Fabricators of frames, racks and trailer parts weld long seams by hand and can't find enough welders. They need a floor-standing six-axis welding robot arm that works two shifts a day among spatter and dust, at 0 to 45 °C. They run their cells themselves and pay for the repairs, so their own fitters must be able to change motors, drive parts and torch parts with hand tools and then go on with the taught programs. Nothing near the torch may catch on fixtures, and a torch that strikes the work must stop the arm.

The arm bolts to plinths with four M16 anchors on 354 × 272 mm. It carries a 15 kg ISO 544 S300 spool of 1.2 mm wire. A separate cabinet supplies 220 V servo power and 24 V for brakes; the welding source also stands apart.

The maker has machining, sheet-metal, painting and assembly shops, and buys from foundries, forges, moulders, heat treaters and drive makers in its region.

| Target | Value |
|---|---|
| Volume | 400 a year |
| Reach, first axis to wrist centre | 1850 mm |
| Payload | 6 kg |
| Load moment on axes 4, 5, 6 | 12, 12, 6 N·m |
| Speed, axes 1 to 6 | 148, 148, 150, 222, 222, 360 °/s |
| Travel, axes 1 to 3 | ±165°; 135° forward, 90° back; ±90° |
| Travel, axes 4 to 6 | ±360°; 115° and 140° from straight; ±450° |
| Repeatability | ±0.05 mm |
| Welding current | 350 A at 60% duty |
| Mass with welding gear, empty spool | 182 kg at most |
| Foot | within 450 mm square |
| Works cost | US$7,500 |

The designer's answer:

## What 6 kg at 1850 mm asks

The worst static case is the arm stretched out level. With the torch pointing down, the payload then hangs 1.675 m ahead of J2 and asks 6 × 9.81 × 1.675 = 99 N·m. The arm's own weight asks far more: with estimated masses the totals are about 785 N·m at J2 and 225 N·m at J3. Weight kept out of the elbow and forearm is therefore worth more than a bigger motor.

The links are 175 forward and 415 up to J2, 830 to J3, then 205 up and 820 along to the wrist centre. Stretched out, that is 175 + 830 + √(205² + 820²) = 1850 mm.

## A torch cable that cannot snag

The torch cable is 18 mm thick. Outside the wrist, bent to three diameters, its loop would stand more than 100 mm off the arm, just where the fixtures are. So it runs inside: through a 45 mm bore on J4, between the wrist's cheeks, and through a 22 mm bore on J6. This asks for hollow reducers on J4 and J6, which cost more than solid ones.

J6 could be driven from the forearm through hollow bevel gears. A 150 W motor in the wrist's far cheek with a short belt needs no such gears. The price is two leads that must loop over the J5 axis.

## Motors on their joints

A parallel link would let the J3 motor sit low on the turret. But J3 travels 180°, and a single crank meets a dead centre every 180°, where it passes no torque. So J3 has its own 750 W motor at the elbow, and J2 carries it.

The spool stays on the turret. At the elbow, 15 kg of wire would ask 15 × 9.81 × 0.83 = 122 N·m of J2, more than its spare torque. The feeder does belong at the elbow, close to the torch. Its 4.4 kg sits about 200 mm behind J3 and takes some 9 N·m off that joint with the forearm level.

## Six drives against their loads

J1 carries no weight in torque, only inertia, about 120 kg·m² stretched out. Its 1225 N·m peak gives about 10 rad/s² and reaches full speed in about 0.3 s. A 1.5 kW motor drives 24:89 gears and a hollow 32.54:1 cycloidal reducer, so the cables rise through the middle. Around a solid reducer they would need an outside loop for 330° of swing.

J2 has 2 kW and 121:1: 9.55 × 121 × 0.8 = 920 N·m continuous, against 785, or 805 with the torch straight out. J3 holds 225 with the torch down, and J5's 20 more with the torch straight out ahead. A 126:1 reducer would give 2.39 × 126 × 0.8 = 240 N·m, 5 too few, so J3 has 164:1: 2.39 × 164 × 0.8 = 314. That is what the motor gives; the reducer itself is rated for about 245, so it has nothing to spare in that pose, and its life is to be tested.

J4 has 78 N·m, J5 33 and J6 11. With the weight of wrist and torch added to the load moments, they need about 22, 20 and 6. J4 takes 600 W because a hollow strain-wave reducer drags: 1.4 N·m at its input, of the 3.1 that the belt delivers.

The cycloidal units' own bearings carry J2 and J3. J4 and J6 turn on the crossed-roller bearings in their reducers. J5 has one in the near tine and a thin ball bearing in the far one.

## Iron below, aluminium above

At 400 a year, die-casting tools for links this long would not pay, so the big pieces are sand-cast and machined at their joints. Lower arm, elbow, forearm and wrist are A356 aluminium; iron with the same walls would weigh 2.7 times as much. The lower arm is a box about 161 × 67 at mid-length, with 9 mm walls. J2's 2500 N·m peak bends it with about 20 MPa, even at its lidded cable window, so stiffness and casting set the wall.

Base and turret load neither J2 nor J3. There the cost aim decides for ductile iron, at a mass that the brief doesn't allow. The same aim gives laser-cut lids and motor plates, which need no tooling, and ordinary flange-mounted servo motors in place of hollow ones. Belt pulleys and the J4 shaft are turned aluminium, to keep inertia low at input speed. The J1 gears are hardened 42CrMo4.

## Joints that hold by friction

Each reducer's output is centred by a pilot and clocked by a diamond pin, relieved toward the axis so that it doesn't fight the pilot. The screws' friction carries the torque.

J2 is the hardest case. Twelve M10 heads alone would press about 250 MPa into the aluminium. A 4 mm steel ring under them spreads 326 kN over 5430 mm², which is 60 MPa. The joint holds 326 kN × 0.15 × 0.055 m = 2690 N·m against a 2500 peak.

J1 to J3 end on steel pins in polyurethane buffers. The worst-loaded pin takes 25 kN at 25 mm from its face: 625 N·m on 1710 mm³, or 365 MPa, which suits heat-treated 42CrMo4. After a hit at speed, pin and buffer are replaced.

## Lines, current and live wire

Nine lines pass a clamp in the base and rise through a 48 mm tube. Four end at the turret's two motors. Power, signals, gas and feeder lead go on inside the lower arm to the elbow, where power and signals end at a plug block. The welding cable leaves at the turret and runs in clips on the arm's back, with free loops at J2 and J3. There it can still be caught, and torn while live, so both loops need sprung retractors that hold their slack to the arm. Their place, stroke and pull have to be worked out over the whole travel of both joints. The four wrist leads lie in a slack turn behind J4 before they enter its tube.

The wire is live back to the spool, so hub, conduit coupling, feeder and torch are all insulated from the arm. The torch stands on a bought collision sensor wired into the stop circuit.

## Building and mending it

The turret takes the J1 reducer and goes on the base. Then come the J1 motor, J2 drive, lower arm, elbow, J4 drive, forearm and wrist. The J6 reducer and belt go in from below and the motor from above, with the belt held through a side window. Harness, covers and welding gear follow.

For service, each joint has two 4 mm notches that a gauge key enters at zero. The encoder battery sits outside the rear panel and is changed with the power on. The J5 belt lies under one cover. The J4 belt encircles the torch cable and the wrist leads, so they must be drawn first; the J6 belt needs its reducer out.

## Check against the brief

The model below doesn't yet have the aluminium turret, the cable retractors, the conduit guide or the deeper seat for J3's downward stop, and all four hold up its release.

- **Volume:** not shown. None of the processes needs dedicated dies, but the shops' hours for 400 a year are still to be added up.
- **Reach:** met, 1850 mm.
- **Payload:** not shown, on estimated masses. With the torch straight out ahead J3 needs 225 + 20 = 245 N·m, and its motor gives 314 up to 110 °/s, but its reducer's rating of about 245 leaves nothing to spare. Its life must be calculated from weighed parts and two shifts a day, and a larger reducer fitted if it falls short. The reducer's life and other poses are to be tested.
- **Wrist moments:** met for holding, with about 22, 20 and 6 N·m against 78, 33 and 11.
- **Speeds:** met by the gearing, to be tested under full load. The axes reach 149, 149, 183, 225, 225 and 545 °/s at top motor speed. Above 99 °/s on J2, 110 on J3 and 273 on J6 the motors run past their rated speed and lose torque. At 148 °/s J2 keeps about 920 × 99/148 = 615 N·m, below its 805, and at 150 °/s J3 keeps about 314 × 110/150 = 230, below its 245, so both motors' heating has to be worked out.
- **Travel:** met at J1 and J2 and upward at J3; the stops lie at ±166°, 137° and 92°, and 90.1° down and 92° up. The downward J3 stop leaves only 0.1°, or 0.3 mm, less than a moulded buffer's tolerance, so its seat in the arm must be milled deeper. On J4 to J6 the clearance is to be checked in the model, and the life of the wrist leads and of the torch cable's swivels is to be tested.
- **Repeatability:** to be tested. The J1 gears have 0.16 mm of tooth play, worth 0.14 mm at full reach if a point is approached from the other side, so the controller makes up the play whenever J1 turns back.
- **Welding current:** to be tested. The torch cable's 50 mm² carries 7 A/mm² while the arc burns, inside a closed arm. Its temperature at 45 °C outside needs a calculation, and a thicker core if too high.
- **Mass:** missed, at an estimated 197.5 kg. The turret must be cast in A356 too, which with the same walls takes it from 43 kg to 16 and the robot to about 171; but the walls and the seat of J2's forward stop pin, which takes the 25 kN at about 360 MPa and so needs a steel bush, have to be worked out anew for the softer alloy, the cable retractors and the conduit guide add some weight back, and the casting may cost more.
- **Foot:** met, 405 mm square on the given anchors. The sockets above it reach 248 mm behind J1.
- **Works cost:** not costed, and to be priced before release. Sand castings, iron below, laser-cut plates and standard motors serve it.
- **Snagging:** missed at J2 and J3, where the welding cable's free loops can be caught until retractors hold them, and along the wire conduit, whose slack bows out about 0.5 m and needs a guide; elsewhere to be tested.
- **Spatter, dust, heat, cold, collision stop and repair by the user's fitters:** to be tested. For taught programs to go on, the gauge key's fit must be set first: 0.01 mm of play at J2's notches moves the wrist about 0.17 mm.

Two limits remain. J2's peak exceeds the J1 reducer's tilting capacity of about 1764 N·m in any pose, so the controller caps J2's torque by pose and acceleration, to keep it, the arm's overhang and the thrust of the arm's inertia on J2 together below that. J2's screws then hold at least 1.5 times their load, not 1.08. The elbow's upper stop boss is a heavy lump fed through a thin wall, so the first casting is sectioned there.

design.py (build123d, millimetres) builds the pieces and their assembly, and ends with product, the parts list, where each made piece names the folder of its shop programs. Its other words: bodies: what moves as one, the first standing still; joins: how the copies of a body hold; joints: a tree, each at 0 in the pose drawn; couples: gears, screws, belts and cables; cables: drawn only; order: each copy with the way it comes from, and how far; show: about six seconds of the product at work; stands: false if it is held, hung or bolted down; mounted: what a wall, door or bench holds; carries: the load of its use; yearly: how many are made in a year; spec: the ratings, loads, sizes and flows of such a product; drives: what moves each axis; tools: tool points with their payload. Part 1 of 5:

FILE: design.py
"""A six-axis welding robot with a hollow wrist, 1850 mm reach and 6 kg payload."""

import functools
import math
from bisect import bisect
from itertools import accumulate
from typing import NamedTuple

from build123d import *


# ---------------------------------------------------------------- records and patterns
# A place across an axis is (x, y) for Z, (x, z) for Y and (y, z) for X; a single number is a station along it.

CENTRE = (0, 0)
PITCH = {3: 0.5, 4: 0.7, 5: 0.8, 6: 1, 8: 1.25, 10: 1.5, 12: 1.75}
TAP_DRILL = {3: 2.5, 4: 3.3, 5: 4.2, 6: 5, 8: 6.8, 10: 8.5, 12: 10.2}
CLEAR = {3: 3.4, 4: 4.5, 5: 5.5, 6: 6.6, 8: 9, 10: 11}
CAP_HEAD = {3: 5.5, 4: 7, 5: 8.5, 6: 10, 8: 13, 10: 16}
COUNTERBORE = {3: 6.5, 4: 8, 5: 10, 6: 11, 8: 15, 10: 18}
HEX_KEY = {3: 2.5, 4: 3, 5: 4, 6: 5, 8: 6, 10: 8, 12: 10}
CAP, BUTTON, SUNK, GRUB, DOWEL = "ISO4762", "ISO7380", "ISO10642", "ISO4026", "ISO2338"
LEAD_IN, FIT, PRESS, STOCK, DRAFT, DRILL_POINT = 0.5, 0.04, 0.02, 2.5, 1.1, 140
END_PLAY = 0.4  # behind a steadying bearing's outer ring, so that only the reducer locates the joint
LAMINATE_FIT = 0.1  # play or interference where one piece is of laminate, which swells and holds no fine size
CORD, GROOVE_WIDTH, GROOVE_DEPTH = 2, 2.7, 1.5  # O-rings: squeezed 25%, groove filled to 78%
DIAMOND_LAND, DIAMOND_ANGLE = 0.25, 60  # head of a diamond pin: its two lands as a share of the diameter, and the angle between the flanks beside them
SQUEEZE, GRIP = 0.1, 0.4  # grommets over their holes; the ways of grommets and clamps under their cables


def polar(r, angle, at=CENTRE):
    return at[0] + r * math.cos(math.radians(angle)), at[1] + r * math.sin(math.radians(angle))


def ring(d, count, start=0, at=CENTRE):
    return [polar(d / 2, start + 360 * k / count, at) for k in range(count)]


def grid(u, v, at=CENTRE):
    return [(at[0] + i * u, at[1] + j * v) for i, j in ((1, 1), (-1, 1), (-1, -1), (1, -1))]


class Bolts(NamedTuple):
    """Like screws or dowels: they bear at `seat` and enter the piece that holds them at `face`."""
    name: str
    kind: str
    size: int
    length: float
    axis: str
    spots: list
    seat: float
    face: float

    @property
    def way(self):
        return 1 if self.face > self.seat else -1

    @property
    def tip(self):
        return self.seat + self.way * self.length

    @property
    def thread_end(self):
        return self.tip + self.way * math.ceil(1.6 * PITCH[self.size])

    @property
    def drill_end(self):
        return self.tip + self.way * 2 if self.kind == DOWEL else self.thread_end + self.way * math.ceil(2 * PITCH[self.size])

    def shifted(self, u, v):
        return self._replace(spots=[(a + u, b + v) for a, b in self.spots])


class Seat(NamedTuple):
    """A bore with a lead-in at its mouth and a flat floor."""
    axis: str
    d: float
    mouth: float
    floor: float
    at: tuple = CENTRE
    lead: float = LEAD_IN


class Stop(NamedTuple):
    """Steel pins in buffer sleeves, let into a face that looks along +axis; each is held by a screw through its middle."""
    joint: str
    axis: str
    spots: list
    face: float

    @property
    def seats(self):
        return [Seat(self.axis, STOP_D, self.face, self.face - STOP_DEPTH, at) for at in self.spots]

    @property
    def screw(self):
        return Bolts(f"{self.joint} stop screw", CAP, 6, 70, self.axis, self.spots, self.face + STOP_SCREW_SEAT, self.face - STOP_DEPTH)


class Mark(NamedTuple):
    """Half of a joint's zero mark: a notch in a machined face, from the radius `r` out through its edge. At zero a gauge key enters both halves."""
    axis: str
    r: float
    angle: float
    face: float
    way: int
    at: tuple = CENTRE

    def place(self, out):
        return polar(self.r + out, self.angle, self.at)

    @property
    def floor(self):
        return self.face + self.way * MARK_DEPTH


class Socket(NamedTuple):
    """A round panel socket with a jam nut behind the panel."""
    name: str
    at: tuple
    thread: float
    pitch: float
    flange: float
    nut: float
    mouth: float


class Servo(NamedTuple):
    """An AC servo motor with brake and absolute encoder; `plugs`: how far behind the flange its two sockets stand."""
    name: str
    rating: str
    flange: float
    pilot: float
    circle: float
    screw: int
    plate: float
    length: float
    cap: float
    shaft: float
    reach: float
    key: float
    end_screw: int
    plugs: tuple
    plug: float
    grams: int


class Pulley(NamedTuple):
    """An HTD pulley."""
    teeth: int
    pitch: int

    @property
    def d(self):
        return round(self.teeth * self.pitch / math.pi - {5: 1.144, 3: 0.762}[self.pitch], 2)

    @property
    def groove(self):
        return {5: 3, 3: 2}[self.pitch]

    @property
    def groove_circle(self):
        return self.d + self.groove - {5: 4.4, 3: 2.6}[self.pitch]


class Cycloidal(NamedTuple):
    """A solid-shaft cycloidal reducer with its input gear and the seal that runs on it."""
    flange: float
    spigot: float
    carrier: float
    spur: float
    pinion: float
    hub: float
    seal: float
    seal_width: float
    motor_face: float


def belt_centres(small, large, length):
    rest = length - (small.teeth + large.teeth) * small.pitch / 2
    step = (large.teeth - small.teeth) * small.pitch / math.pi
    return round((rest + math.sqrt(rest ** 2 - 2 * step ** 2)) / 4, 1)


def steps(*stages, bore=False, edge=LEAD_IN):
    """(diameter, station) points of a stepped shaft or bore from stages (diameter, from, to), with its outside corners broken."""
    points, inward = [], 1 if bore else -1
    for k, (d, a, b) in enumerate(stages):
        way = math.copysign(edge, b - a)
        free = [not 0 <= n < len(stages) or (stages[n][0] - d) * inward > 2 * edge for n in (k - 1, k + 1)]
        points += [(d + 2 * inward * edge, a), (d, a + way)] if free[0] and d and edge else [(d, a)]
        points += [(d, b - way), (d + 2 * inward * edge, b)] if free[1] and d and edge else [(d, b)]
    return points


# ---------------------------------------------------------------- the chain
SHOULDER_OFFSET, SHOULDER_HEIGHT, LOWER_ARM, ELBOW_OFFSET, FOREARM = 175, 415, 830, 205, 820
J2_AT = (-SHOULDER_OFFSET, SHOULDER_HEIGHT)
J3_AT = (-SHOULDER_OFFSET, SHOULDER_HEIGHT + LOWER_ARM)
J4_AT = (0, ELBOW_OFFSET)
J5_AT = (J3_AT[0] - FOREARM, J3_AT[1] + ELBOW_OFFSET)
WRIST_ANGLE = 90  # the torch points down
MARK_WIDTH, MARK_DEPTH, MARK_LENGTH = 4, 2, 20  # every joint is at its zero marks as drawn

# ---------------------------------------------------------------- cables, by outside diameter
WELD_CABLE, TORCH_CABLE, GAS_HOSE, FEEDER_LEAD, SENSOR_LEAD, EARTH_LEAD = 16, 18, 6, 6, 4, 4.5
POWER_TRUNK, SIGNAL_TRUNK = 14, 10
J1_LEADS, J2_LEADS, ELBOW_LEADS, WRIST_LEADS = (10, 6), (12, 6), (8, 6), (6.5, 5)  # power with brake, encoder
BEND = 3.05  # least radius, in diameters

# ---------------------------------------------------------------- motors
J1_MOTOR = Servo("J1", "1.5 kW 220 V 4.77 N m 3000 rpm", 100, 95, 115, 8, 12, 182, 80, 19, 45, 6, 6, (95, 125), 20, 5900)
J2_MOTOR = Servo("J2", "2 kW 220 V 9.55 N m 2000 rpm (3000 top)", 130, 110, 145, 8, 12, 191, 90, 22, 35, 6, 6, (70, 100), 20, 8400)
J3_MOTOR = Servo("J3", "750 W 220 V 2.39 N m 3000 rpm (5000 top)", 80, 70, 90, 6, 10, 165, 0, 19, 35, 6, 6, (74, 96), 16, 3000)
J4_MOTOR = Servo("J4", "600 W 220 V 1.91 N m 3000 rpm", 60, 50, 70, 4, 8, 130, 0, 14, 23, 5, 5, (34, 58), 16, 1900)
J5_MOTOR = Servo("J5", "200 W 220 V 0.64 N m 3000 rpm", 60, 50, 70, 4, 8, 105, 0, 11, 24, 4, 4, (42, 60), 14, 1300)
J6_MOTOR = Servo("J6", "150 W 220 V 0.48 N m 3000 rpm (6000 top)", 40, 30, 46, 4, 6, 122, 0, 8, 20, 3, 3, (66, 78), 8, 800)
PILOT_HEIGHT, SHAFT_SHOULDER = 3, 4
END_WASHER = {3: 1.5, 4: 1.5, 5: 2, 6: 2.5}
KEY_HEIGHT = {3: 1.4, 4: 1.8, 5: 2.3, 6: 2.8}  # DIN 6885 hub depths
J1_RATIO, J2_RATIO, J3_RATIO, J4_RATIO, J5_RATIO, J6_RATIO = 32.54, 121, 164, 50, 50, 30

# ---------------------------------------------------------------- base
FOOT, FOOT_CORNER, FOOT_WEB, FOOT_TOP, FOOT_PAD_FROM, FOOT_RELIEF = 405, 50, 19, 22, 92, (130, 3)
ANCHOR_FAR, ANCHOR_NEAR, ANCHOR_D, ANCHOR_FACE_D = 177, 136, 18, 32
ANCHORS = grid(ANCHOR_FAR, ANCHOR_NEAR)
# Four DIN 580 M12 eye bolts lift the robot, folded to J2 -40, J3 88, J5 90; their slings meet over its centre of mass.
EYE_THREAD, EYES = 12, grid(ANCHOR_NEAR, ANCHOR_FAR)
DRUM_D, DRUM_WALL, BASE_TOP, BASE_PARTING = 344, 9, 131, 12
DECK, DECK_HUB_D, DECK_HUB_UNDER = (80, 92), 176, 70
BOX_WIDTH, BOX_TOP, BOX_FACE, BOX_RIM, PANEL = 188, 118, 219, 12, 3
BOX_MIDDLE = (BASE_PARTING + BOX_TOP) / 2
PANEL_SCREWS = Bolts("Panel screw", BUTTON, 5, 10, "X", [(y, BOX_MIDDLE + k * 46) for y in (-86, 0, 86) for k in (-1, 1)], BOX_FACE + PANEL, BOX_FACE)
SOCKET_BACK, SOCKET_ROWS = 205, (46, 88)
POWER_AT, POWER_FLANGE, POWER_CUTOUT = (27, SOCKET_ROWS[0]), (113.5, 43.4, 4), (86, 35)  # bulkhead housing of size 16 B, EN 175301-801
POWER_SCREWS = Bolts("Power socket screw", CAP, 4, 8, "X", grid(51.5, 16, POWER_AT), BOX_FACE + PANEL + POWER_FLANGE[2], BOX_FACE + PANEL)
WELDING_SOCKET = Socket("Welding", (-58, SOCKET_ROWS[0]), 26, 1.5, 36, 32, 13)  # plug of size 35-70, EN 60974-12
FEEDER_SOCKET = Socket("Feeder", (-64, SOCKET_ROWS[1]), 16, 1.5, 20, 19, 10)
SIGNAL_SOCKET = Socket("Signal", (-33, SOCKET_ROWS[1]), 20, 1.5, 26, 24, 17)  # M23 plug
GAS_SOCKET = Socket("Gas", (-4, SOCKET_ROWS[1]), 12, 1, 16, 14, GAS_HOSE)
SOCKETS, SOCKET_NUT = (WELDING_SOCKET, FEEDER_SOCKET, SIGNAL_SOCKET, GAS_SOCKET), 5
BOARD_SIZE, BOARD_AT, BOARD_HOLES, BOARD_THICKNESS, STANDOFF, STANDOFF_D = (60, 32), (49, SOCKET_ROWS[1]), grid(26, 12), 1.6, 5, 4.2
BOARD_SPOTS = [(BOARD_AT[0] + u, BOARD_AT[1] + v) for u, v in BOARD_HOLES]
BOARD_SCREWS = Bolts("Board screw", CAP, 3, 6, "X", BOARD_SPOTS, BOX_FACE - STANDOFF - BOARD_THICKNESS, BOX_FACE - STANDOFF)
BATTERY_AT, BATTERY_SIZE, BATTERY_LEAD, BATTERY_LEAD_D = (38, SOCKET_ROWS[1]), (60, 30, 18), (14, SOCKET_ROWS[1]), 7  # outside the panel, so the cell is changed with the power on
BATTERY_SCREWS = Bolts("Battery screw", BUTTON, 4, 10, "X", [(BATTERY_AT[0] + u, BATTERY_AT[1]) for u in (-10, 22)], BOX_FACE, BOX_FACE + PANEL)
BASE_CLAMP_AT, BASE_CLAMP, BASE_CLAMP_UNDER = (120, 0), (20, 150), 32
BASE_WAYS = {"welding": (-52, WELD_CABLE), "feeder": (-38, FEEDER_LEAD), "J1 encoder": (-29, J1_LEADS[1]), "signals": (-18, SIGNAL_TRUNK), "J2 encoder": (-7, J2_LEADS[1]),
             "gas": (2, GAS_HOSE), "power": (16, POWER_TRUNK), "J2 power": (33, J2_LEADS[0]), "J1 power": (48, J1_LEADS[0])}  # y in the clamp, diameter
BASE_CLAMP_SCREWS = Bolts("Base clamp screw", CAP, 6, 50, "Z", ring(134, 2, 90, BASE_CLAMP_AT), BASE_CLAMP_UNDER, DECK_HUB_UNDER)
BOX_BACK, EARTH_TAG = DRUM_D / 2 + 1.5, (CLEAR[5], 10, 1)
EARTH_SCREW = Bolts("Earth screw", CAP, 5, 8, "X", [(0, 86)], BOX_BACK + EARTH_TAG[2], BOX_BACK)
STOP_D, STOP_DEPTH, STOP_SCREW_SEAT, STOP_BOSS, BUFFER_D, BUFFER_LENGTH = 26, 26, 32, (46, 47), 44, 40
STOP_OUTSIDE = steps((STOP_D - FIT, -STOP_DEPTH, BUFFER_LENGTH), (STOP_D + 3, BUFFER_LENGTH, BUFFER_LENGTH + 3))
STOP_INSIDE = steps((CLEAR[6], -STOP_DEPTH, STOP_SCREW_SEAT), (COUNTERBORE[6], STOP_SCREW_SEAT, BUFFER_LENGTH + 3), bore=True, edge=0)
J1_STOP = Stop("J1", "Z", [(140, 0)], BOX_TOP)  # inside the drum; met 166 degrees each way
BOX_PLUG = Bolts("Box plug", GRUB, 8, 8, "Z", [(198, 0)], BOX_TOP, BOX_TOP - 1)
DRAIN_AT, DRAIN_END, DRAIN_D, DRAIN_RING, DRAIN_RIB = (0, 62.5), 56, 8, 12, 24  # old grease leaves the J1 reducer through its carrier and the deck
DRAIN_PLUG = Bolts("J1 drain plug", GRUB, 12, 12, "Y", [(DRAIN_AT[0], 79)], DRUM_D / 2 + 1, DRUM_D / 2 - DRUM_WALL)

# ---------------------------------------------------------------- J1 drive
TURRET_FOOT, J1_OUTPUT, J1_CASE_UNDER, J1_MOTOR_FACE = 133, 88, 108, 216
J1_CARRIER_D, J1_SPIGOT_D, J1_FLANGE_D, J1_HOLLOW, J1_O_RING = 160, 182, 222, 57, 140
J1_OUTPUT_SEAT = Seat("Z", J1_CARRIER_D, DECK[1], J1_OUTPUT)
J1_FACE_RING, J1_PILOT_RING = 66, J1_MOTOR.pilot - 2 * CORD  # O-rings under the carrier and under the motor's pilot
J1_OUTPUT_SCREWS = Bolts("J1 output screw", CAP, 10, 35, "Z", ring(125, 9, 30), DECK_HUB_UNDER, J1_OUTPUT)
J1_DOWEL = Bolts("J1 dowel", DOWEL, 8, 20, "Z", [(-44, 0)], J1_OUTPUT + 10, J1_OUTPUT)
J1_CASE_SEAT = Seat("Z", J1_SPIGOT_D, TURRET_FOOT, 149)
J1_CASE_SCREWS = Bolts("J1 case screw", CAP, 10, 40, "Z", ring(204, 8, 22.5), J1_CASE_UNDER, TURRET_FOOT)
MODULE, PINION_TEETH, WHEEL_TEETH, BACKLASH = 1.5, 24, 89, 0.08
J1_MOTOR_AT = (MODULE * (PINION_TEETH + WHEEL_TEETH) / 2, 0)
WHEEL_UNDER, WHEEL_WIDTH, WHEEL_BORE = 169, 15, 70
WHEEL_OUTSIDE = steps((MODULE * (WHEEL_TEETH + 2), 0, WHEEL_WIDTH))
WHEEL_INSIDE = steps((WHEEL_BORE, 0, WHEEL_WIDTH), bore=True)
WHEEL_SCREWS = Bolts("Wheel screw", CAP, 5, 16, "Z", ring(86, 6), 9, 0)
PINION_FACE = (29, 46)
PINION_OUTSIDE = steps((30, SHAFT_SHOULDER, PINION_FACE[0]), (MODULE * (PINION_TEETH + 2), *PINION_FACE))
PINION_INSIDE = steps((J1_MOTOR.shaft, SHAFT_SHOULDER, PINION_FACE[1]), bore=True)
GEAR_ROOF, J1_BEARING, J1_BEARING_UNDER = 198, (65, 85, 10), 188  # 6813
J1_BEARING_SEAT = Seat("Z", J1_BEARING[1] - PRESS, J1_BEARING_UNDER - 1, GEAR_ROOF + END_PLAY)
J1_TUBE_D, J1_TUBE_BORE, J1_SEAL = 55, 48, (55, 70, 8)
J1_TUBE_SEAT = Seat("Z", J1_TUBE_D, DECK_HUB_UNDER, J1_OUTPUT)
J1_TUBE_OUTSIDE = steps((60, -4, 0), (J1_TUBE_D - FIT, 0, 148))
J1_TUBE_INSIDE = steps((J1_TUBE_BORE, -4, 148), bore=True, edge=1)
J1_SEAL_SEAT = Seat("Z", J1_SEAL[1], J1_MOTOR_FACE, J1_MOTOR_FACE - J1_SEAL[2])
J1_PILOT_SEAT = Seat("Z", J1_MOTOR.pilot, J1_MOTOR_FACE, J1_MOTOR_FACE - PILOT_HEIGHT - 0.8 * CORD, J1_MOTOR_AT, lead=0)
J1_MOTOR_SCREWS = Bolts("J1 motor screw", CAP, 8, 20, "Z", ring(J1_MOTOR.circle, 4, 45, J1_MOTOR_AT), J1_MOTOR_FACE + J1_MOTOR.plate, J1_MOTOR_FACE)
J1_DECK_HOLES = ((CENTRE, 62), (J1_MOTOR_AT, 45))
TURRET_FLOOR = 210
J1_PLUGS = Bolts("J1 grease plug", GRUB, 8, 8, "Z", [(-32, 62), (-32, -62)], TURRET_FLOOR - 1, GEAR_ROOF)
J1_MARKS = Mark("Z", DRUM_D / 2 - 4, 90, BASE_TOP, -1), Mark("Z", DRUM_D / 2 - 4, 90, TURRET_FOOT, 1)

# ---------------------------------------------------------------- turret
DRUM_TOP, TURRET_RIM, TURRET_WALL, TURRET_SIDE, RIM_FROM = 207, 333, 8, 105, -44
TURRET_PLAN = [(172, 0, 200), (160, 64, 22), (57, TURRET_SIDE, 60), (-95, TURRET_SIDE, 50), (-150, 62, 60), (-168, 0, 100),
               (-150, -62, 60), (-95, -TURRET_SIDE, 50), (57, -TURRET_SIDE, 60), (160, -64, 22)]
PEAR = [(0, 0, 78), (-38, -175, -100), (61, -110, 17)]  # the shoulder cover's end face, about J2
PEAR_GROWTH, SHOULDER_NEAR, JOINT_FACE = 33, -110, 114
LUG = (-205, 136, 160, 12)  # tip, underside, top, half width
FILL_PLUG = Bolts("J1 fill plug", GRUB, 10, 10, "X", [(0, 180)], -DRUM_D / 2, TURRET_WALL - DRUM_D / 2)  # over the lug; its way leads through the rib to the gears
SKIRT_PLUG, SKIRT_PLUG_ANGLE, SKIRT_PLUG_HEIGHT = 8, -27, 176
SIDE_RIB_AT, SIDE_RIB_D = (-16, -TURRET_SIDE), 34
SIDE_PAD, SIDE_PAD_HEIGHT, SIDE_PAD_ANGLE = (50, 134, 268, 314), 4, -68
SIDE_PAD_HOLES = [(x, y, z) for x, y in ((60, -104.8), (123, -82.9)) for z in (282, 299)]
HOOD_SCREWS = Bolts("Hood screw", CAP, 5, 16, "Z", [(46, 96), (46, -96), (157, 28), (157, -28)], TURRET_RIM + 7, TURRET_RIM)
HOOD_ROOF, HOOD_EDGE, HOOD_WALL, HOOD_LEDGE = ((-35, 484), (166, 411)), 22, 4, 3
COVER_BEND, COVER_END, COVER_WALL = -142, -184, 4
COVER_SCREWS = Bolts("Shoulder cover screw", CAP, 5, 35, "Y", [polar(101, 178), polar(101, 69), (34, -139)], -135, SHOULDER_NEAR)
COVER_POCKETS, COVER_POCKET_RUN = (178, 69, 227), 14  # the way that each screw's pocket opens
BRACKET_FACE, BRACKET_PAD_INSIDE, BRACKET_FOOT, BRACKET = 164, 149, (280, 331), 6
BRACKET_SCREWS = Bolts("Bracket screw", CAP, 8, 16, "X", [(-24, 305), (24, 305)], BRACKET_FACE + BRACKET, BRACKET_FACE)
GROMMET_D = 42  # harness entries
GROMMET_WAYS = {"power": (-9.5, 6), "signals": (7, 9.5), "gas": (14, -3), "feeder": (-14, -8), "welding": (0, -11)}  # x and -z; the welding cable passes the turret's grommet only
TURRET_ENTRY = (-8, 262)
TURRET_ENTRY_SEAT = Seat("Y", GROMMET_D, JOINT_FACE, TURRET_SIDE - TURRET_WALL - 1, TURRET_ENTRY)
J2_BACK_STOP, J2_FORWARD_STOP, J2_FORWARD_END = (42, 258), (134, 282), 137  # the first is met 92 degrees back; the second by its radius and angle about J2
J2_STOP = Stop("J2", "Y", [J2_BACK_STOP, polar(*J2_FORWARD_STOP, J2_AT)], JOINT_FACE)

# ---------------------------------------------------------------- J2 and J3 drives, each about its own axis
J2_UNIT = Cycloidal(189, 160, 140, 54, 24, 38, 55, 7, 14)
J3_UNIT = Cycloidal(133, 113, 94, 41, 15, 30, 47, 7, 12)
RV_WALL, RV_SPURS, RV_BACK, RV_SEAT, RV_FLANGE, RV_OUTPUT, RV_O_RING = 32, (55, 65), 66, 80, 104, 120, 73
ARM_FACE, ARM_FLOOR = 116, 134
J2_LOAD_RING, J3_LOAD_RING, LOAD_RING = (129, 91), (92, 56), 4  # steel rings spread the preload of the class 12.9 output screws on the arm
J2_CASE_SCREWS = Bolts("J2 case screw", CAP, 8, 40, "Y", ring(174, 16, 11.25), RV_FLANGE, RV_SEAT)
J3_CASE_SCREWS = Bolts("J3 case screw", CAP, 5, 35, "Y", ring(123, 12, 15), RV_FLANGE, RV_SEAT)
J2_OUTPUT_SCREWS = Bolts("J2 output screw", CAP, 10, 35, "Y", ring(110, 12, 15), ARM_FLOOR + LOAD_RING, RV_OUTPUT)
J3_OUTPUT_SCREWS = Bolts("J3 output screw", CAP, 8, 30, "Y", ring(74, 9, 10), ARM_FLOOR + LOAD_RING, RV_OUTPUT)
J2_DOWEL = Bolts("J2 dowel", DOWEL, 8, 16, "Y", [(0, -38)], RV_OUTPUT - 8, RV_OUTPUT)
J3_DOWEL = Bolts("J3 dowel", DOWEL, 6, 16, "Y", [(0, -30)], RV_OUTPUT - 8, RV_OUTPUT)
J2_MOTOR_SCREWS = Bolts("J2 motor screw", CAP, 8, 20, "Y", ring(J2_MOTOR.circle, 4, 45), J2_UNIT.motor_face - J2_MOTOR.plate, J2_UNIT.motor_face)
J3_MOTOR_SCREWS = Bolts("J3 motor screw", CAP, 6, 20, "Y", ring(J3_MOTOR.circle, 4, 45), J3_UNIT.motor_face - J3_MOTOR.plate, J3_UNIT.motor_face)
J2_GEAR_SCREW = Bolts("J2 gear screw", CAP, 6, 30, "Y", [CENTRE], RV_SPURS[1], J2_UNIT.motor_face + J2_MOTOR.reach)
J3_GEAR_SCREW = Bolts("J3 gear screw", CAP, 6, 30, "Y", [CENTRE], RV_SPURS[1], J3_UNIT.motor_face + J3_MOTOR.reach)
J2_PLUGS = Bolts("J2 grease plug", GRUB, 8, 8, "Y", ring(142, 2, 90), J2_UNIT.motor_face, RV_WALL)
J3_PLUGS = Bolts("J3 grease plug", GRUB, 8, 8, "Y", ring(93, 2), J3_UNIT.motor_face, RV_WALL)
J2_MARKS = Mark("Y", 94, 180, JOINT_FACE, -1, J2_AT), Mark("Y", 92, 180, ARM_FACE, 1)
J3_MARKS = Mark("Y", 78, 0, JOINT_FACE, -1), Mark("Y", 80, 0, ARM_FACE, 1, (0, LOWER_ARM))


def reducer_seats(unit, motor, at=CENTRE):
    """From the arm's side: room for the flange, and the case's seat. From the motor's side: pilot, seal and the way through."""
    pilot_floor = unit.motor_face + SHAFT_SHOULDER
    return (Seat("Y", unit.flange + 2, JOINT_FACE, RV_SEAT, at), Seat("Y", unit.spigot, RV_SEAT, RV_BACK - 2, at),
            Seat("Y", motor.pilot, unit.motor_face, pilot_floor, at), Seat("Y", unit.seal, pilot_floor, pilot_floor + unit.seal_width, at),
            Seat("Y", unit.hub + 8, pilot_floor + unit.seal_width, RV_WALL + 1, at))


# ---------------------------------------------------------------- lower arm, about J2
ARM_PARTING, ARM_WALL, ARM_BACK, ARM_FULLNESS = 154, 9, 194, 7
ARM_ROWS = [(z, front, rear, ARM_FACE + 3, back, ARM_FULLNESS, ARM_PARTING) for z, front, rear, back in (
    (-105, -105, 105, 190), (70, -98, 97, 190), (140, -67, 108, 190), (220, -43, 126, 189), (300, -25, 141, 188), (390, -13, 150, 187),
    (470, -11, 150, 186), (550, -16, 145, 186), (630, -29, 134, 186), (710, -52, 116, 187), (775, -79, 102, 188), (LOWER_ARM + 93, -93, 93, 189))]
ARM_HUBS = ((CENTRE, 105, J2_UNIT, J2_OUTPUT_SCREWS, J2_DOWEL), ((0, LOWER_ARM), 93, J3_UNIT, J3_OUTPUT_SCREWS, J3_DOWEL))
ARM_CAP_D, ARM_POCKET_D, PLUG_RECESS_D, HUB_RING, LID = 158, 134, 32, 40, 3
ARM_CAP_SCREWS = Bolts("Arm cap screw", BUTTON, 5, 10, "Y", [p for hub in ARM_HUBS for p in ring(147, 4, 45, hub[0])], ARM_BACK + LID, ARM_BACK)
ARM_WINDOW_AT, ARM_WINDOW, ARM_LID = (68, 430), (66, 150), (94, 178)
ARM_LID_SCREWS = Bolts("Arm lid screw", BUTTON, 5, 10, "Y", grid(40, 44, ARM_WINDOW_AT), ARM_BACK + LID, ARM_BACK)
ARM_PLUGS = Bolts("Arm grease plug", GRUB, 8, 8, "Y", [(u + k * 9, v) for (u, v), *_ in ARM_HUBS for k in (-1, 1)], ARM_FLOOR + 1, RV_OUTPUT + 2)
HUB_BLEND_AT, HUB_BLEND = (0, 44), [(160, ARM_FACE + 0.5), (172, ARM_FACE + 2.2), (186, ARM_FACE + 3.4), (186, ARM_FACE + 12)]  # runs the J2 hub out into the arm
ARM_EAR, ARM_EAR_SIDES = [(60, 10, 0), (92, 10, 0), (97, 79, 5), (40, 79, 0)], (126, 170)  # about J3: meets the upward stop
STRIKER_FLOOR, J3_STRIKER, J3_STRIKER_D = JOINT_FACE + BUFFER_LENGTH + 6, (-42, 684), 20  # milled seats in the front edge meet the forward and downward stops
J2_STRIKER_ANGLE = J2_FORWARD_STOP[1] - J2_FORWARD_END
J2_STRIKER = polar(J2_FORWARD_STOP[0], J2_STRIKER_ANGLE)
HARNESS_SEAT, HARNESS_Y, HARNESS_CLAMP = 142, 157, (62, 20)
ARM_WAYS = {"feeder": -18, "power": -6, "signals": 8, "gas": 18}  # across the clamp
HARNESS_CLAMP_SCREWS = Bolts("Harness clamp screw", CAP, 5, 35, "Y", ring(52, 2, at=ARM_WINDOW_AT), HARNESS_Y + 12, HARNESS_SEAT)
ARM_EARTH_SCREW = Bolts("Arm earth screw", CAP, 5, 8, "Y", [(ARM_WINDOW_AT[0] + 16, ARM_WINDOW_AT[1] - 36)], HARNESS_SEAT + EARTH_TAG[2], HARNESS_SEAT)
CLIP_WIDTH, CLIP_BAND, CLIP_REACH, CAP_CLIP = 15, 2, 19, 45  # P-clips hold the welding cable outside, on the arm's back
CLIP_Y = ARM_BACK + LID + CLIP_BAND + WELD_CABLE / 2
CLIPS = [((CAP_CLIP, 0), 0), (ARM_WINDOW_AT, 0), ((-CAP_CLIP, LOWER_ARM), 180)]  # the cable's place, and the way to the screw
CLIP_SCREWS = Bolts("Clip screw", BUTTON, 5, 6, "Y", [polar(CLIP_REACH, angle, at) for at, angle in CLIPS], ARM_BACK + LID + CLIP_BAND, ARM_BACK + LID)

# ---------------------------------------------------------------- elbow, about J3
BARREL_D, BARREL_WALL, BARREL_FRONT, BARREL_REAR = 172, 8, -356, -55
BELT_CASE = (-115, -217, 60)  # front, side, half height
BELT_ROOM_FLOOR, BELT_ROOM_HALF, MOTOR_PLATE = -102, 46, 4
BARREL_PADS, BARREL_PAD = (-142, -74), (28, 52, 293)  # width, half length, top
JUNCTION = [(-66, 40, 6), (-66, 153, 4), (-236, 153, 4), (-236, 103, 20), (-173, 40, 10)]
JUNCTION_NEAR, JUNCTION_REAR, JUNCTION_TOP, ELBOW_WALL = -108, -67.2, 151.3, 8
JUNCTION_LID = [(-69, 43, 4), (-69, 123, 4), (-193, 123, 4), (-193, 66, 4), (-170, 43, 4)]
JUNCTION_OPENING = [(-81, 54, 8), (-81, 112, 8), (-181, 112, 8), (-181, 72, 8), (-163, 54, 8)]
JUNCTION_SCREWS = Bolts("Junction lid screw", SUNK, 4, 10, "Y", [(-187, 117), (-187, 70), (-75, 49), (-75, 117)], JUNCTION_NEAR - LID, JUNCTION_NEAR)
ELBOW_WEB = [(0, 0, 86), (66, 80, 8), (-190, 80, 8), (-163, 47, 10)]
ELBOW_NEAR, MOTOR_RECESS_D = -30, 134
SHELF_BOSS, SHELF_SEAT, SHELF_PAD_FROM = (70, -85, 75), 100, -38  # rear, near side, underside
ELBOW_ENTRY = (-190, 118)
ELBOW_ENTRY_SEAT = Seat("Y", GROMMET_D, JOINT_FACE, JOINT_FACE - ELBOW_WALL - 1, ELBOW_ENTRY)
BUSH_D = 13  # passes the plugs at the block's end of the leads
J3_STOP = Stop("J3", "Y", [(J3_STRIKER[1] - LOWER_ARM, BUFFER_D / 2 - J3_STRIKER[0] + 0.3), (-104, 86)], JOINT_FACE)  # met 90.1 degrees down and 92 up
WEB_PLUG = Bolts("Web plug", GRUB, 10, 10, "Y", [(64, 62)], ELBOW_NEAR, ELBOW_NEAR + ELBOW_WALL)
BLOCK, BLOCK_COLLAR = (-164, -104, -98, -34, 49, 66), 5  # plug block in the junction box
BLOCK_SCREWS = Bolts("Plug block screw", SUNK, 4, 16, "Z", [(-150, -60), (-118, -60)], 41, BLOCK[4])
J4_SOCKETS, SENSOR_SOCKET, WRIST_SOCKETS = [(-141, -89), (-155, -89)], (-113, -89), [(-113 - 14 * k, -73) for k in range(4)]  # on the block's top
TRUNK_SOCKETS = {"power": (-150, -48), "signals": (-124, -48)}
J3_LEAD_HOLES = [(J3_UNIT.motor_face - back, 58) for back in J3_MOTOR.plugs]
FEEDER_LINE_HOLES = [(46, 113), (28, 113)]
SHELF, SHELF_THICKNESS = (-50, 292, -75, 70), 5
SHELF_SCREWS = Bolts("Shelf screw", BUTTON, 8, 20, "Z", grid(33, 42, (17, 0)), SHELF_SEAT + SHELF_THICKNESS, SHELF_SEAT)

# ---------------------------------------------------------------- J4 drive: stations from J3, places about J4
J4_PULLEYS, J4_BELT, J4_BELT_WIDTH = (Pulley(35, 5), Pulley(56, 5)), 560, 12
J4_MOTOR_AT, J4_MOTOR_FACE, J4_TEETH = (-belt_centres(*J4_PULLEYS, J4_BELT), 0), -104, (-95, -81)
J4_FLANGE_D, J4_FLANGE_FRONT, J4_OUTPUT, J4_SPIGOT_D, J4_OUTPUT_PILOT, J4_HOLLOW, J4_INPUT_END = 170, -368, -370, 140, 100, 51, -300
J4_CASE_SEAT = Seat("X", J4_SPIGOT_D, BARREL_FRONT, -332, J4_AT)
J4_CASE_SCREWS = Bolts("J4 case screw", CAP, 5, 16, "X", ring(157, 12, 15), J4_FLANGE_FRONT + 5.5, BARREL_FRONT)
J4_BEARING, J4_BEARING_FRONT, J4_SHAFT_END = (70, 90, 10), -114, -85  # 6814
J4_BEARING_SEAT = Seat("X", J4_BEARING[1] - PRESS, BELT_ROOM_FLOOR, J4_BEARING_FRONT - END_PLAY, J4_AT)
J4_BEARING_LIP = Seat("X", 83, J4_BEARING_SEAT.floor, J4_BEARING_FRONT - 7, J4_AT)
J4_INPUT_PILOT, J4_SHAFT_BORE = 68, 57  # the shaft is a thin aluminium tube, as it runs at the reducer's input speed
J4_SHAFT_OUTSIDE = steps((94, J4_INPUT_END, -292), (74, -292, J4_BEARING_FRONT), (J4_BEARING[0], J4_BEARING_FRONT, J4_SHAFT_END))
J4_SHAFT_INSIDE = steps((J4_INPUT_PILOT, J4_INPUT_END, J4_BEARING_FRONT - 6), (J4_SHAFT_BORE, J4_BEARING_FRONT - 6, J4_SHAFT_END), bore=True)
J4_SHAFT_SCREWS = Bolts("J4 shaft screw", CAP, 4, 16, "X", ring(84, 6), -292, J4_INPUT_END)
J4_PULLEY_SCREWS = Bolts("J4 pulley screw", CAP, 3, 10, "X", ring(63.5, 6, 30), J4_TEETH[1], J4_SHAFT_END)
J4_PULLEY_OUTSIDE = steps((74, -104, -97), (94, -97, J4_TEETH[0]), (J4_PULLEYS[1].d, *J4_TEETH), edge=0.3)
J4_PULLEY_INSIDE = steps((J4_BEARING[0] + FIT, -104, J4_SHAFT_END), (J4_SHAFT_BORE, J4_SHAFT_END, J4_TEETH[1]), bore=True, edge=0.3)
J4_PINION_OUTSIDE = steps((24, SHAFT_SHOULDER, 9), (J4_PULLEYS[0].d, 9, 23), (61, 23, 26), edge=0.3)  # the two pulleys of a belt have their flanges on opposite sides
J4_PINION_INSIDE = steps((J4_MOTOR.shaft, SHAFT_SHOULDER, 26), bore=True, edge=0.3)
J4_PLATE, J4_WINDOW, SLOT_TRAVEL = (74, 88), (70, 64), 4
J4_PLATE_SCREWS = Bolts("J4 plate screw", CAP, 5, 12, "X", grid(24, 38, J4_MOTOR_AT), J4_MOTOR_FACE + MOTOR_PLATE, J4_MOTOR_FACE)
J4_MOTOR_SCREWS = Bolts("J4 motor screw", CAP, J4_MOTOR.screw, 12, "X", ring(J4_MOTOR.circle, 4, 45, J4_MOTOR_AT), J4_MOTOR_FACE - J4_MOTOR.plate, J4_MOTOR_FACE)
DRIVE_LID_SCREWS = Bolts("Drive lid screw", SUNK, 4, 12, "X", [polar(81, a) for a in (0, 60, 120, 240, 300)] + [(-135, 50.5), (-135, -50.5), (-210, 48), (-210, -48)], BARREL_REAR + LID, BARREL_REAR)
J4_LEAD_HOLES = [(J4_MOTOR_FACE - back, -92.5) for back in J4_MOTOR.plugs]
BEARING_WALL_HOLES, VENT_D = ring(118, 2, 0, J4_AT) + [polar(59, 90, J4_AT)], 6.8  # vents
CASE_PLUG = Bolts("Belt case plug", GRUB, 8, 8, "Y", [(-90, ELBOW_OFFSET)], BELT_CASE[1], BELT_CASE[1] + 9)
J4_TUBE_D, J4_TUBE_WALL, J4_TUBE_END = 49, 2, -77
J4_TUBE_BORE, IN_J4_TUBE_R, IN_J4_TUBE_ANGLES = J4_TUBE_D - 2 * J4_TUBE_WALL, 16, (145, 80, 15, -40)  # the J5 and J6 leads lie round the torch cable
IN_J4_TUBE = [polar(IN_J4_TUBE_R, angle) for angle in IN_J4_TUBE_ANGLES]
LEAD_GUARD, LEAD_GUARD_D, LEAD_GUARD_UNDER, LEAD_GUARD_MOUTH = (J4_TUBE_END + 1, J4_TUBE_END + 5), 148, -48, J4_TUBE_BORE - 2  # keeps the leads off pulley, belt and tube
LEAD_GUARD_SCREWS = Bolts("Lead guard screw", SUNK, 4, 40, "X", [polar(61, a) for a in (55, 125, 325)], LEAD_GUARD[1], BELT_ROOM_FLOOR)
GUARD_SPACER = (CLEAR[4], 8, LEAD_GUARD[0] - BELT_ROOM_FLOOR)
TORCH_COUPLING_PILOT, TORCH_COUPLING_BODY, TORCH_COUPLING_LUG = 26, (36, -18), (-32, 44)  # diameter and end; station and reach of the welding terminal
TORCH_COUPLING_SCREWS = Bolts("Torch coupling screw", CAP, 4, 8, "X", ring(46, 3, 60), BARREL_REAR + LID + 5, BARREL_REAR + LID)

# ---------------------------------------------------------------- forearm, about the wrist centre
FOREARM_OUTLINE = [(0, 0, 62), (60, -57.5, -20), (420, -1289, -1300), (416, 20, 8), (382, 78, 42), (335, -358, 480), (25, 216, -150)]
FOREARM_SIDE, FOREARM_WALL, TINE_END, CHANNEL, CASE_FLOOR, ROOF_FROM = 75, 6, 150, 44, 52, 205
TINE_GAP, TINE_FLOORS = (-63, 64), (-67.5, 68.5)  # near, far
KEEL = [(TINE_END + 4, -19, 3), (185, -723, -700), (413, -52, 6), (413, 30, 6), (TINE_END + 4, 10, 3)]
KEEL_BOSSES, HUMP_PAD = [(210, -10), (304, 2), (396, 6)], (295, 365, 125, 32)
FOREARM_FLANGE_D, FOREARM_FLANGE, TINE_BOSS_FACE, FLANGE_SEAT_TOP = 142, (412, FOREARM + J4_OUTPUT), -48, 43
FOREARM_PILOT_SEAT = Seat("X", J4_OUTPUT_PILOT, FOREARM_FLANGE[1], FOREARM_FLANGE[1] - 4)
FOREARM_TUBE_SEAT = Seat("X", J4_TUBE_D + 0.1, FOREARM_PILOT_SEAT.floor, FOREARM_FLANGE[0] + 4)  # for tube as drawn, bonded in
FOREARM_SCREWS = Bolts("Forearm screw", CAP, 6, 45, "X", [polar(38, side + a) for side in (90, 270) for a in (-45, -15, 15, 45)], FOREARM_FLANGE[0], FOREARM_FLANGE[1] - 4)
J4_OUTPUT_THREADS = FOREARM_SCREWS._replace(seat=FOREARM_SCREWS.seat - FOREARM, face=FOREARM_SCREWS.face - FOREARM)
FOREARM_DOWEL = Bolts("J4 dowel", DOWEL, 6, 16, "X", [(58, 0)], FOREARM_FLANGE[1] + 8, FOREARM_FLANGE[1])
SIDE_COVER_FACES, SIDE_COVER_SKIN = {-1: FOREARM_SIDE + 9, 1: FOREARM_SIDE + 11}, 3.5  # near, far; the far cover is deeper, for the J6 leads
SIDE_COVER_FLOORS = {way: face - SIDE_COVER_SKIN for way, face in SIDE_COVER_FACES.items()}
SIDE_COVER_SPOTS = [(-27, 48), (0, -55), (158, 85), (181, -4), (392, 111), (416, 20)]
NEAR_COVER_SCREWS = Bolts("Near cover screw", SUNK, 4, 16, "Y", SIDE_COVER_SPOTS, -SIDE_COVER_FACES[-1], -FOREARM_SIDE)
FAR_COVER_SCREWS = Bolts("Far cover screw", SUNK, 4, 20, "Y", SIDE_COVER_SPOTS, SIDE_COVER_FACES[1], FOREARM_SIDE)
FOREARM_VENTS = [(105, 18), (232, 78), (400, 62)]
J4_MARKS = Mark("X", BARREL_D / 2 - 3, 90, BARREL_FRONT, 1, J4_AT), Mark("X", FOREARM_FLANGE_D / 2 - 3, 90, FOREARM_FLANGE[1], -1)

# ---------------------------------------------------------------- J5 drive
J5_PULLEYS, J5_BELT, J5_BELT_WIDTH, J5_BELT_ANGLE = (Pulley(20, 5), Pulley(32, 5)), 800, 9, 12
J5_MOTOR_AT, J5_MOTOR_FACE, J5_TEETH = polar(belt_centres(*J5_PULLEYS, J5_BELT), J5_BELT_ANGLE), -50, (-68.5, -79)
J5_FLANGE_D, J5_SPIGOT_D, J5_OUTPUT_D, J5_SEAT, J5_FLANGE_BACK, J5_OUTPUT = 93, 72, 56, -55, -63, -23
J5_FLANGE_ROOM = Seat("Y", J5_FLANGE_D + 2, TINE_FLOORS[0], J5_SEAT, lead=0)
J5_CASE_SEAT = Seat("Y", J5_SPIGOT_D, J5_SEAT, TINE_BOSS_FACE + 1)
J5_CASE_SCREWS = Bolts("J5 case screw", CAP, 5, 14, "Y", ring(82, 8, 22.5), J5_FLANGE_BACK, J5_SEAT)
J5_OUTPUT_SCREWS = Bolts("J5 output screw", CAP, 5, 12, "Y", ring(32, 8, 22.5), J5_OUTPUT + 4, J5_OUTPUT)
J5_DOWEL = Bolts("J5 dowel", DOWEL, 4, 10, "Y", [(0, -23)], J5_OUTPUT - 5, J5_OUTPUT)
J5_END, J5_RECESS_D = 24.5, 18  # where the end washers bear, from the motor's face
J5_PINION_OUTSIDE = steps((20, SHAFT_SHOULDER, 17), (36, 17, 18.5), (J5_PULLEYS[0].d, 18.5, 29), edge=0.3)
J5_PINION_INSIDE = steps((J5_MOTOR.shaft, SHAFT_SHOULDER, J5_END), (J5_RECESS_D, J5_END, 29), bore=True, edge=0.3)
J5_PULLEY_OUTSIDE = steps((20, 13.5, 18), (J5_PULLEYS[1].d, 18, 28), (55, 28, 29), edge=0.3)
J5_PULLEY_INSIDE = steps((J5_MOTOR.shaft, 13.5, J5_END), (J5_RECESS_D, J5_END, 29), bore=True, edge=0.3)
J5_PLATE, J5_WINDOW = (106, 64), (68, 64)
J5_PLATE_SCREWS = Bolts("J5 plate screw", CAP, 5, 12, "Y", grid(43, 20, J5_MOTOR_AT), J5_MOTOR_FACE - MOTOR_PLATE, J5_MOTOR_FACE)
J5_MOTOR_SCREWS = Bolts("J5 motor screw", CAP, J5_MOTOR.screw, 12, "Y", ring(J5_MOTOR.circle, 4, 45, J5_MOTOR_AT), J5_MOTOR_FACE + J5_MOTOR.plate, J5_MOTOR_FACE)
J5_BEARING, J5_BEARING_FROM, CHEEK_FAR, STUB_FROM, STUB_BORE = (80, 95, 7), TINE_GAP[1], 62, 60.5, 60  # 6716
STUB_END = J5_BEARING_FROM + J5_BEARING[2]
J5_BEARING_SEAT = Seat("Y", J5_BEARING[1] - PRESS, STUB_END + 1, TINE_GAP[1] - 1)  # bored through: the stub shaft locates the bearing
STUB_OUTSIDE = steps((J5_BEARING[0], STUB_FROM, STUB_END), (84, STUB_END, STUB_END + 1.2), edge=0.3)
STUB_INSIDE = steps((STUB_BORE, STUB_FROM, STUB_END + 1.2), bore=True)
SLEEVE_FACE = STUB_END + 2.7  # a smooth sleeve covers the stub shaft's bore and screws, where the J6 leads loop round the axis
SLEEVE_OUTSIDE = steps((STUB_BORE + 0.1, STUB_FROM + 3, STUB_END + 1.2), (84, STUB_END + 1.2, SLEEVE_FACE), edge=0.4)
SLEEVE_INSIDE = [(STUB_BORE - 4, STUB_FROM + 3), (STUB_BORE - 4, SLEEVE_FACE - 2), (STUB_BORE - 3, SLEEVE_FACE - 0.7), (STUB_BORE, SLEEVE_FACE)]
SPACER_OUTSIDE, SPACER_INSIDE = steps((84.5, CHEEK_FAR, J5_BEARING_FROM), edge=0.3), steps((J5_BEARING[0] + 0.1, CHEEK_FAR, J5_BEARING_FROM), bore=True, edge=0.3)
STUB_SCREWS = Bolts("Stub screw", CAP, 4, 16, "Y", [polar(35, a) for a in (32, 148, 212, 328)], STUB_END - 3, STUB_FROM)
J5_MARKS = Mark("Y", 60.5, 180, FOREARM_SIDE, -1), Mark("Y", 56, 180, CHEEK_FAR, -1)

# ---------------------------------------------------------------- wrist and J6 drive, about the wrist centre
CHEEK_R, CHEEK_NEAR, WRIST_SLOT, NECK_HALF, BRIDGE_TOP = 60, -46, (-14, 11), 30, -60
TOWER, TOWER_TOP, WRIST_CAP, WRIST_CAP_EDGE = (-30, 36), 63, 8, 2.5
WRIST_SEATS = (Seat("Y", J5_SPIGOT_D + 4, CHEEK_NEAR, J5_OUTPUT - 3), Seat("Y", J5_OUTPUT_D, J5_OUTPUT - 3, J5_OUTPUT),
               Seat("Y", J5_BEARING[0] + FIT, CHEEK_FAR, STUB_FROM), Seat("Y", STUB_BORE, STUB_FROM, 42))
WRIST_WINDOW_D, WRIST_HOLE_D, WRIST_HOLE_AT, CABLE_HOLE_D = 44, 24, (0, -1.5), 30
WRIST_CAP_SCREWS = Bolts("Wrist cap screw", SUNK, 3, 14, "Z", [(-26, 30), (29, 53)], TOWER_TOP + WRIST_CAP, TOWER_TOP)
HOUSING_D, HOUSING, HOUSING_DECK, HOUSING_FACET, HOUSING_STEP = 118, (-72, -120), -79, (26, -60, CHEEK_FAR), (47, -76)
HOUSING_SCREWS = Bolts("Housing screw", CAP, 5, 16, "Z", [(18, -34), (-18, -34), (23, 2), (-23, 2)], HOUSING_DECK, HOUSING[0])
HOUSING_DOWELS = Bolts("Housing dowel", DOWEL, 4, 10, "Z", [(22, -20), (-22, -20)], HOUSING[0] - 4, HOUSING[0])
HOUSING_SLOT = (HOUSING_DOWELS.size + 0.02, 1)  # width, travel: the second dowel stands in a slot that points to the first
J6_PULLEYS, J6_BELT, J6_BELT_WIDTH = (Pulley(20, 3), Pulley(44, 3)), 174, 6
J6_MOTOR_AT, J6_TEETH, J6_TRAVEL = (0, belt_centres(*J6_PULLEYS, J6_BELT)), (-85, -93), (2, 1)  # the motor slides in to take the belt, and out to tighten it
J6_NUT_WIDTH, J6_NUT_THICKNESS = 8, 3  # one tapped plate slides with the motor, whose screws are reached under the wrist cap
J6_MOTOR_SCREWS = Bolts("J6 motor screw", CAP, 4, 16, "Z", ring(J6_MOTOR.circle, 2, 45, J6_MOTOR_AT), HOUSING[0] + J6_MOTOR.plate, HOUSING_DECK)
BELT_WINDOW, BELT_LID = (-23, 23, -102, HOUSING_DECK), (-26, 26, -114, -76)  # the belt is guided, felt and measured through the far side
BELT_LID_SCREWS = Bolts("Belt lid screw", SUNK, 3, 8, "Y", ring(24, 2, at=(0, -108)), HOUSING_FACET[2], HOUSING_FACET[2] - LID)
J6_PINION_OUTSIDE = steps((15, SHAFT_SHOULDER, 11.8), (22, 11.8, 13), (J6_PULLEYS[0].d, 13, 21), edge=0.2)
J6_PINION_INSIDE = steps((J6_MOTOR.shaft, SHAFT_SHOULDER, 21), bore=True, edge=0.2)
J6_FLANGE_D, J6_FLANGE_UNDER, J6_SPIGOT_D, J6_OUTPUT_D, J6_OUTPUT, J6_HOLLOW, J6_SHAFT_D, J6_SHOULDER = 116, -134, 92, 76, -138, 29, 34, -100
J6_PULLEY_OUTSIDE = steps((46, J6_SHOULDER, J6_TEETH[1]), (J6_PULLEYS[1].d, J6_TEETH[1], J6_TEETH[0]), edge=0.2)
J6_PULLEY_INSIDE = steps((J6_SHAFT_D, J6_SHOULDER, J6_TEETH[0]), bore=True, edge=0.2)
J6_GRUB_HEIGHT, J6_GRUB_ANGLES, J6_FLAT = (J6_SHOULDER + J6_TEETH[1]) / 2, (0, 270), 16.4
J6_CASE_SEAT = Seat("Z", J6_SPIGOT_D, HOUSING[1], HOUSING_DECK)
J6_CASE_SCREWS = Bolts("J6 case screw", CAP, 4, 20, "Z", ring(106, 6), J6_FLANGE_UNDER + 5, HOUSING[1])
J6_LOBE_D, J6_SCREW_POCKET = 25, 11  # the lobe lets the belt in, and the reducer's flange covers it
TOOL_FACE, TOOL_SPIGOT, TOOL_CIRCLE, J6_OUTPUT_PILOT = -146, 50, 63, 46
FLANGE_OUTSIDE = steps((TOOL_SPIGOT - LAMINATE_FIT, TOOL_FACE - 3, TOOL_FACE), (J6_OUTPUT_D, TOOL_FACE, J6_OUTPUT), (J6_OUTPUT_PILOT - FIT, J6_OUTPUT, J6_OUTPUT + 2))
FLANGE_INSIDE = steps((27.1, TOOL_FACE - 3, J6_OUTPUT + 2), bore=True)
FLANGE_SCREWS = Bolts("Flange screw", CAP, 4, 10, "Z", ring(TOOL_CIRCLE, 6), TOOL_FACE + 4.5, J6_OUTPUT)
FLANGE_DOWEL = Bolts("Flange dowel", DOWEL, 4, 16, "Z", [polar(TOOL_CIRCLE / 2, 15)], J6_OUTPUT + 4, J6_OUTPUT)
J6_TUBE_OUTSIDE = steps((27, TOOL_FACE - 4, J6_OUTPUT + 2), (36, J6_OUTPUT + 2, J6_OUTPUT + 4), (27, J6_OUTPUT + 4, -76))
J6_TUBE_INSIDE = steps((22, TOOL_FACE - 4, -76), bore=True)
J6_MARKS = Mark("Z", 60.5, 90, HOUSING[1], 1), Mark("Z", 37.5, 90, TOOL_FACE, 1)

# ---------------------------------------------------------------- torch, about the wrist centre
INSULATOR_UNDER, SENSOR_PILOT, INSULATOR_NOTCH, INSULATOR_NOTCH_ANGLES = -158, 30, (12, 44), (45, 135, 225, 315)
INSULATOR_OUTSIDE = steps((96, INSULATOR_UNDER, TOOL_FACE), edge=1)
INSULATOR_INSIDE = steps((SENSOR_PILOT, INSULATOR_UNDER, TOOL_FACE - 4), (TOOL_SPIGOT, TOOL_FACE - 4, TOOL_FACE), bore=True)
INSULATOR_SCREWS = Bolts("Insulator screw", CAP, 4, 12, "Z", ring(TOOL_CIRCLE, 6, 30), TOOL_FACE - 6, TOOL_FACE)
SENSOR = [(76, INSULATOR_UNDER), (76, -176), (96, -195), (96, -203), (90, -204), (80, -250), (48, -250), (46, -262), (28, -268), (28, -273),
          (40, -273), (40, -277), (26, -279), (26, -290)]
SENSOR_SCREWS = Bolts("Sensor screw", CAP, 4, 20, "Z", ring(TOOL_CIRCLE, 3), INSULATOR_UNDER - 12, INSULATOR_UNDER)
SENSOR_DOWEL = Bolts("Sensor dowel", DOWEL, 4, 10, "Z", [polar(TOOL_CIRCLE / 2, 180)], INSULATOR_UNDER - 4, INSULATOR_UNDER)  # in a blind hole, to bridge nothing
NECK_D, NECK_WALL, NECK_TOP, NECK_STRAIGHT, NECK_RADIUS, NECK_ANGLE, NECK_RUN, NOZZLE = 19, 1.5, -300, 36, 60, 30, 82, 60
NECK_BORE, CONDUCTOR_D, CONDUCTOR_WALL, TIP_THREAD = NECK_D - 2 * NECK_WALL, 14, 2.5, 10  # a dead jacket, a glass sleeve and the copper conductor
CONDUCTOR_TOP, NECK_RING_AT = NECK_TOP + 20, NECK_TOP + 14  # the conductor plugs into the mount, where an O-ring seals the gas
NECK_KEY, NECK_KEY_PLAY, HOLDER_D, NOZZLE_BUSH = 4, 0.02, 13, 12  # a tongue on the mount's nose clocks the neck by a notch
CLAMP, CLAMP_D, CLAMP_LUG, CLAMP_SLIT = (-290, -313), 26, (21, 14), 1.5
CLAMP_SCREWS = Bolts("Clamp screw", CAP, 4, 14, "Y", [(16, -295.5), (16, -307.5)], CLAMP_LUG[1] / 2, -CLAMP_SLIT / 2)

# ---------------------------------------------------------------- wire feed: the feeder about J3, the spool about its own axis
FEEDER_BASE, FEEDER_PAD, FEEDER_FOOT, FEEDER_LUG = (117, 280, -52, 62), 4, 10, (252, 272)
FEEDER_FLOOR = SHELF_SEAT + SHELF_THICKNESS + FEEDER_PAD
FEEDER_DISC, FEEDER_ENDS, FEEDER_SPLIT, FEEDER_FRONT = (199, 192, 166), (126, 280), -12, -42
FEED_ROLLS = [(198, ELBOW_OFFSET + k * 15.05) for k in (-1, 1)]
FEEDER_BUSH_D = 10
FEEDER_BUSH_OUTSIDE, FEEDER_BUSH_INSIDE = steps((16, -2, 0), (FEEDER_BUSH_D - 0.3, 0, SHELF_THICKNESS - 0.5), edge=0.3), steps((CLEAR[6], -2, SHELF_THICKNESS - 0.5), bore=True, edge=0)
FEEDER_COVER = [(222, 156, 36), (236, 204, 28), (200, 203, 62), (146, 218, 10), (144, 164, 8), (186, 148, 28)]
FEEDER_COVER_SCREW = Bolts("Feeder cover screw", CAP, 5, 35, "Y", [(158, 150)], FEEDER_FRONT + 2, FEEDER_SPLIT)
FEEDER_SCREWS = Bolts("Feeder screw", BUTTON, 6, 20, "Z", grid(66, 36, (198, 5)), SHELF_SEAT - 2, FEEDER_FLOOR)
SPOOL_AT, SPOOL_D, SPOOL_BARREL, SPOOL_OPENING, SPOOL_BORE, SPOOL_Y, SPOOL_RIBS = (187, 450), 280, 176, 144, 50.5, (-132, -235), 20  # bore, width and pin hole of ISO 544 S300
BRACKET_Y, BRACKET_BEND, BRACKET_ANGLE, BRACKET_REACH, BRACKET_HALF = -112, 10, 48, 214, 23
BRACKET_FLAG = [(BRACKET_HALF, 0, 0), (BRACKET_HALF, 26, 10), (-14, 89, 8), (-62, 89, 8), (-62, 44, 10), (-BRACKET_HALF, 18, 6), (-BRACKET_HALF, 0, 0)]  # across, and out from the bend
CONDUIT_AT, CONDUIT_D, CONDUIT_THREAD, BRACKET_FOOT_END = (-34, 68), 12, 16, 40  # the wire is live back to the spool, so coupling, hub and nuts are plastic
SPOOL_PIN, HUB_END, HUB_THREAD, HUB_FLOOR = (44.5, 0), SPOOL_Y[1] + 5, 42, SPOOL_Y[1] + 42  # the nut screws into the hub, and clamps spools 100 to 103 wide
GUARD_D, GUARD_DISC, GUARD_BAND, GUARD_WIDTH, GUARD_ARC, AXLE_FLANGE_D = 350, 4, 2, 120, (58, 320), 52
AXLE_SCREWS = Bolts("Axle screw", CAP, 6, 16, "Y", ring(32, 3, 90), BRACKET_Y, BRACKET_Y - BRACKET)
GUARD_SCREWS = Bolts("Guard screw", BUTTON, 5, 10, "Y", ring(72, 3, BRACKET_ANGLE), BRACKET_Y - BRACKET - GUARD_DISC, BRACKET_Y - BRACKET)

# ---------------------------------------------------------------- sketches and features
CUT, KEEP = Mode.SUBTRACT, Mode.INTERSECT
PLANES = {"X": Plane.YZ, "Y": Plane.XZ, "Z": Plane.XY}
WAYS = {"X": Vector(1, 0, 0), "Y": Vector(0, 1, 0), "Z": Vector(0, 0, 1)}


def point(axis, at, station):
    return {"X": (station, *at), "Y": (at[0], station, at[1]), "Z": (*at, station)}[axis]
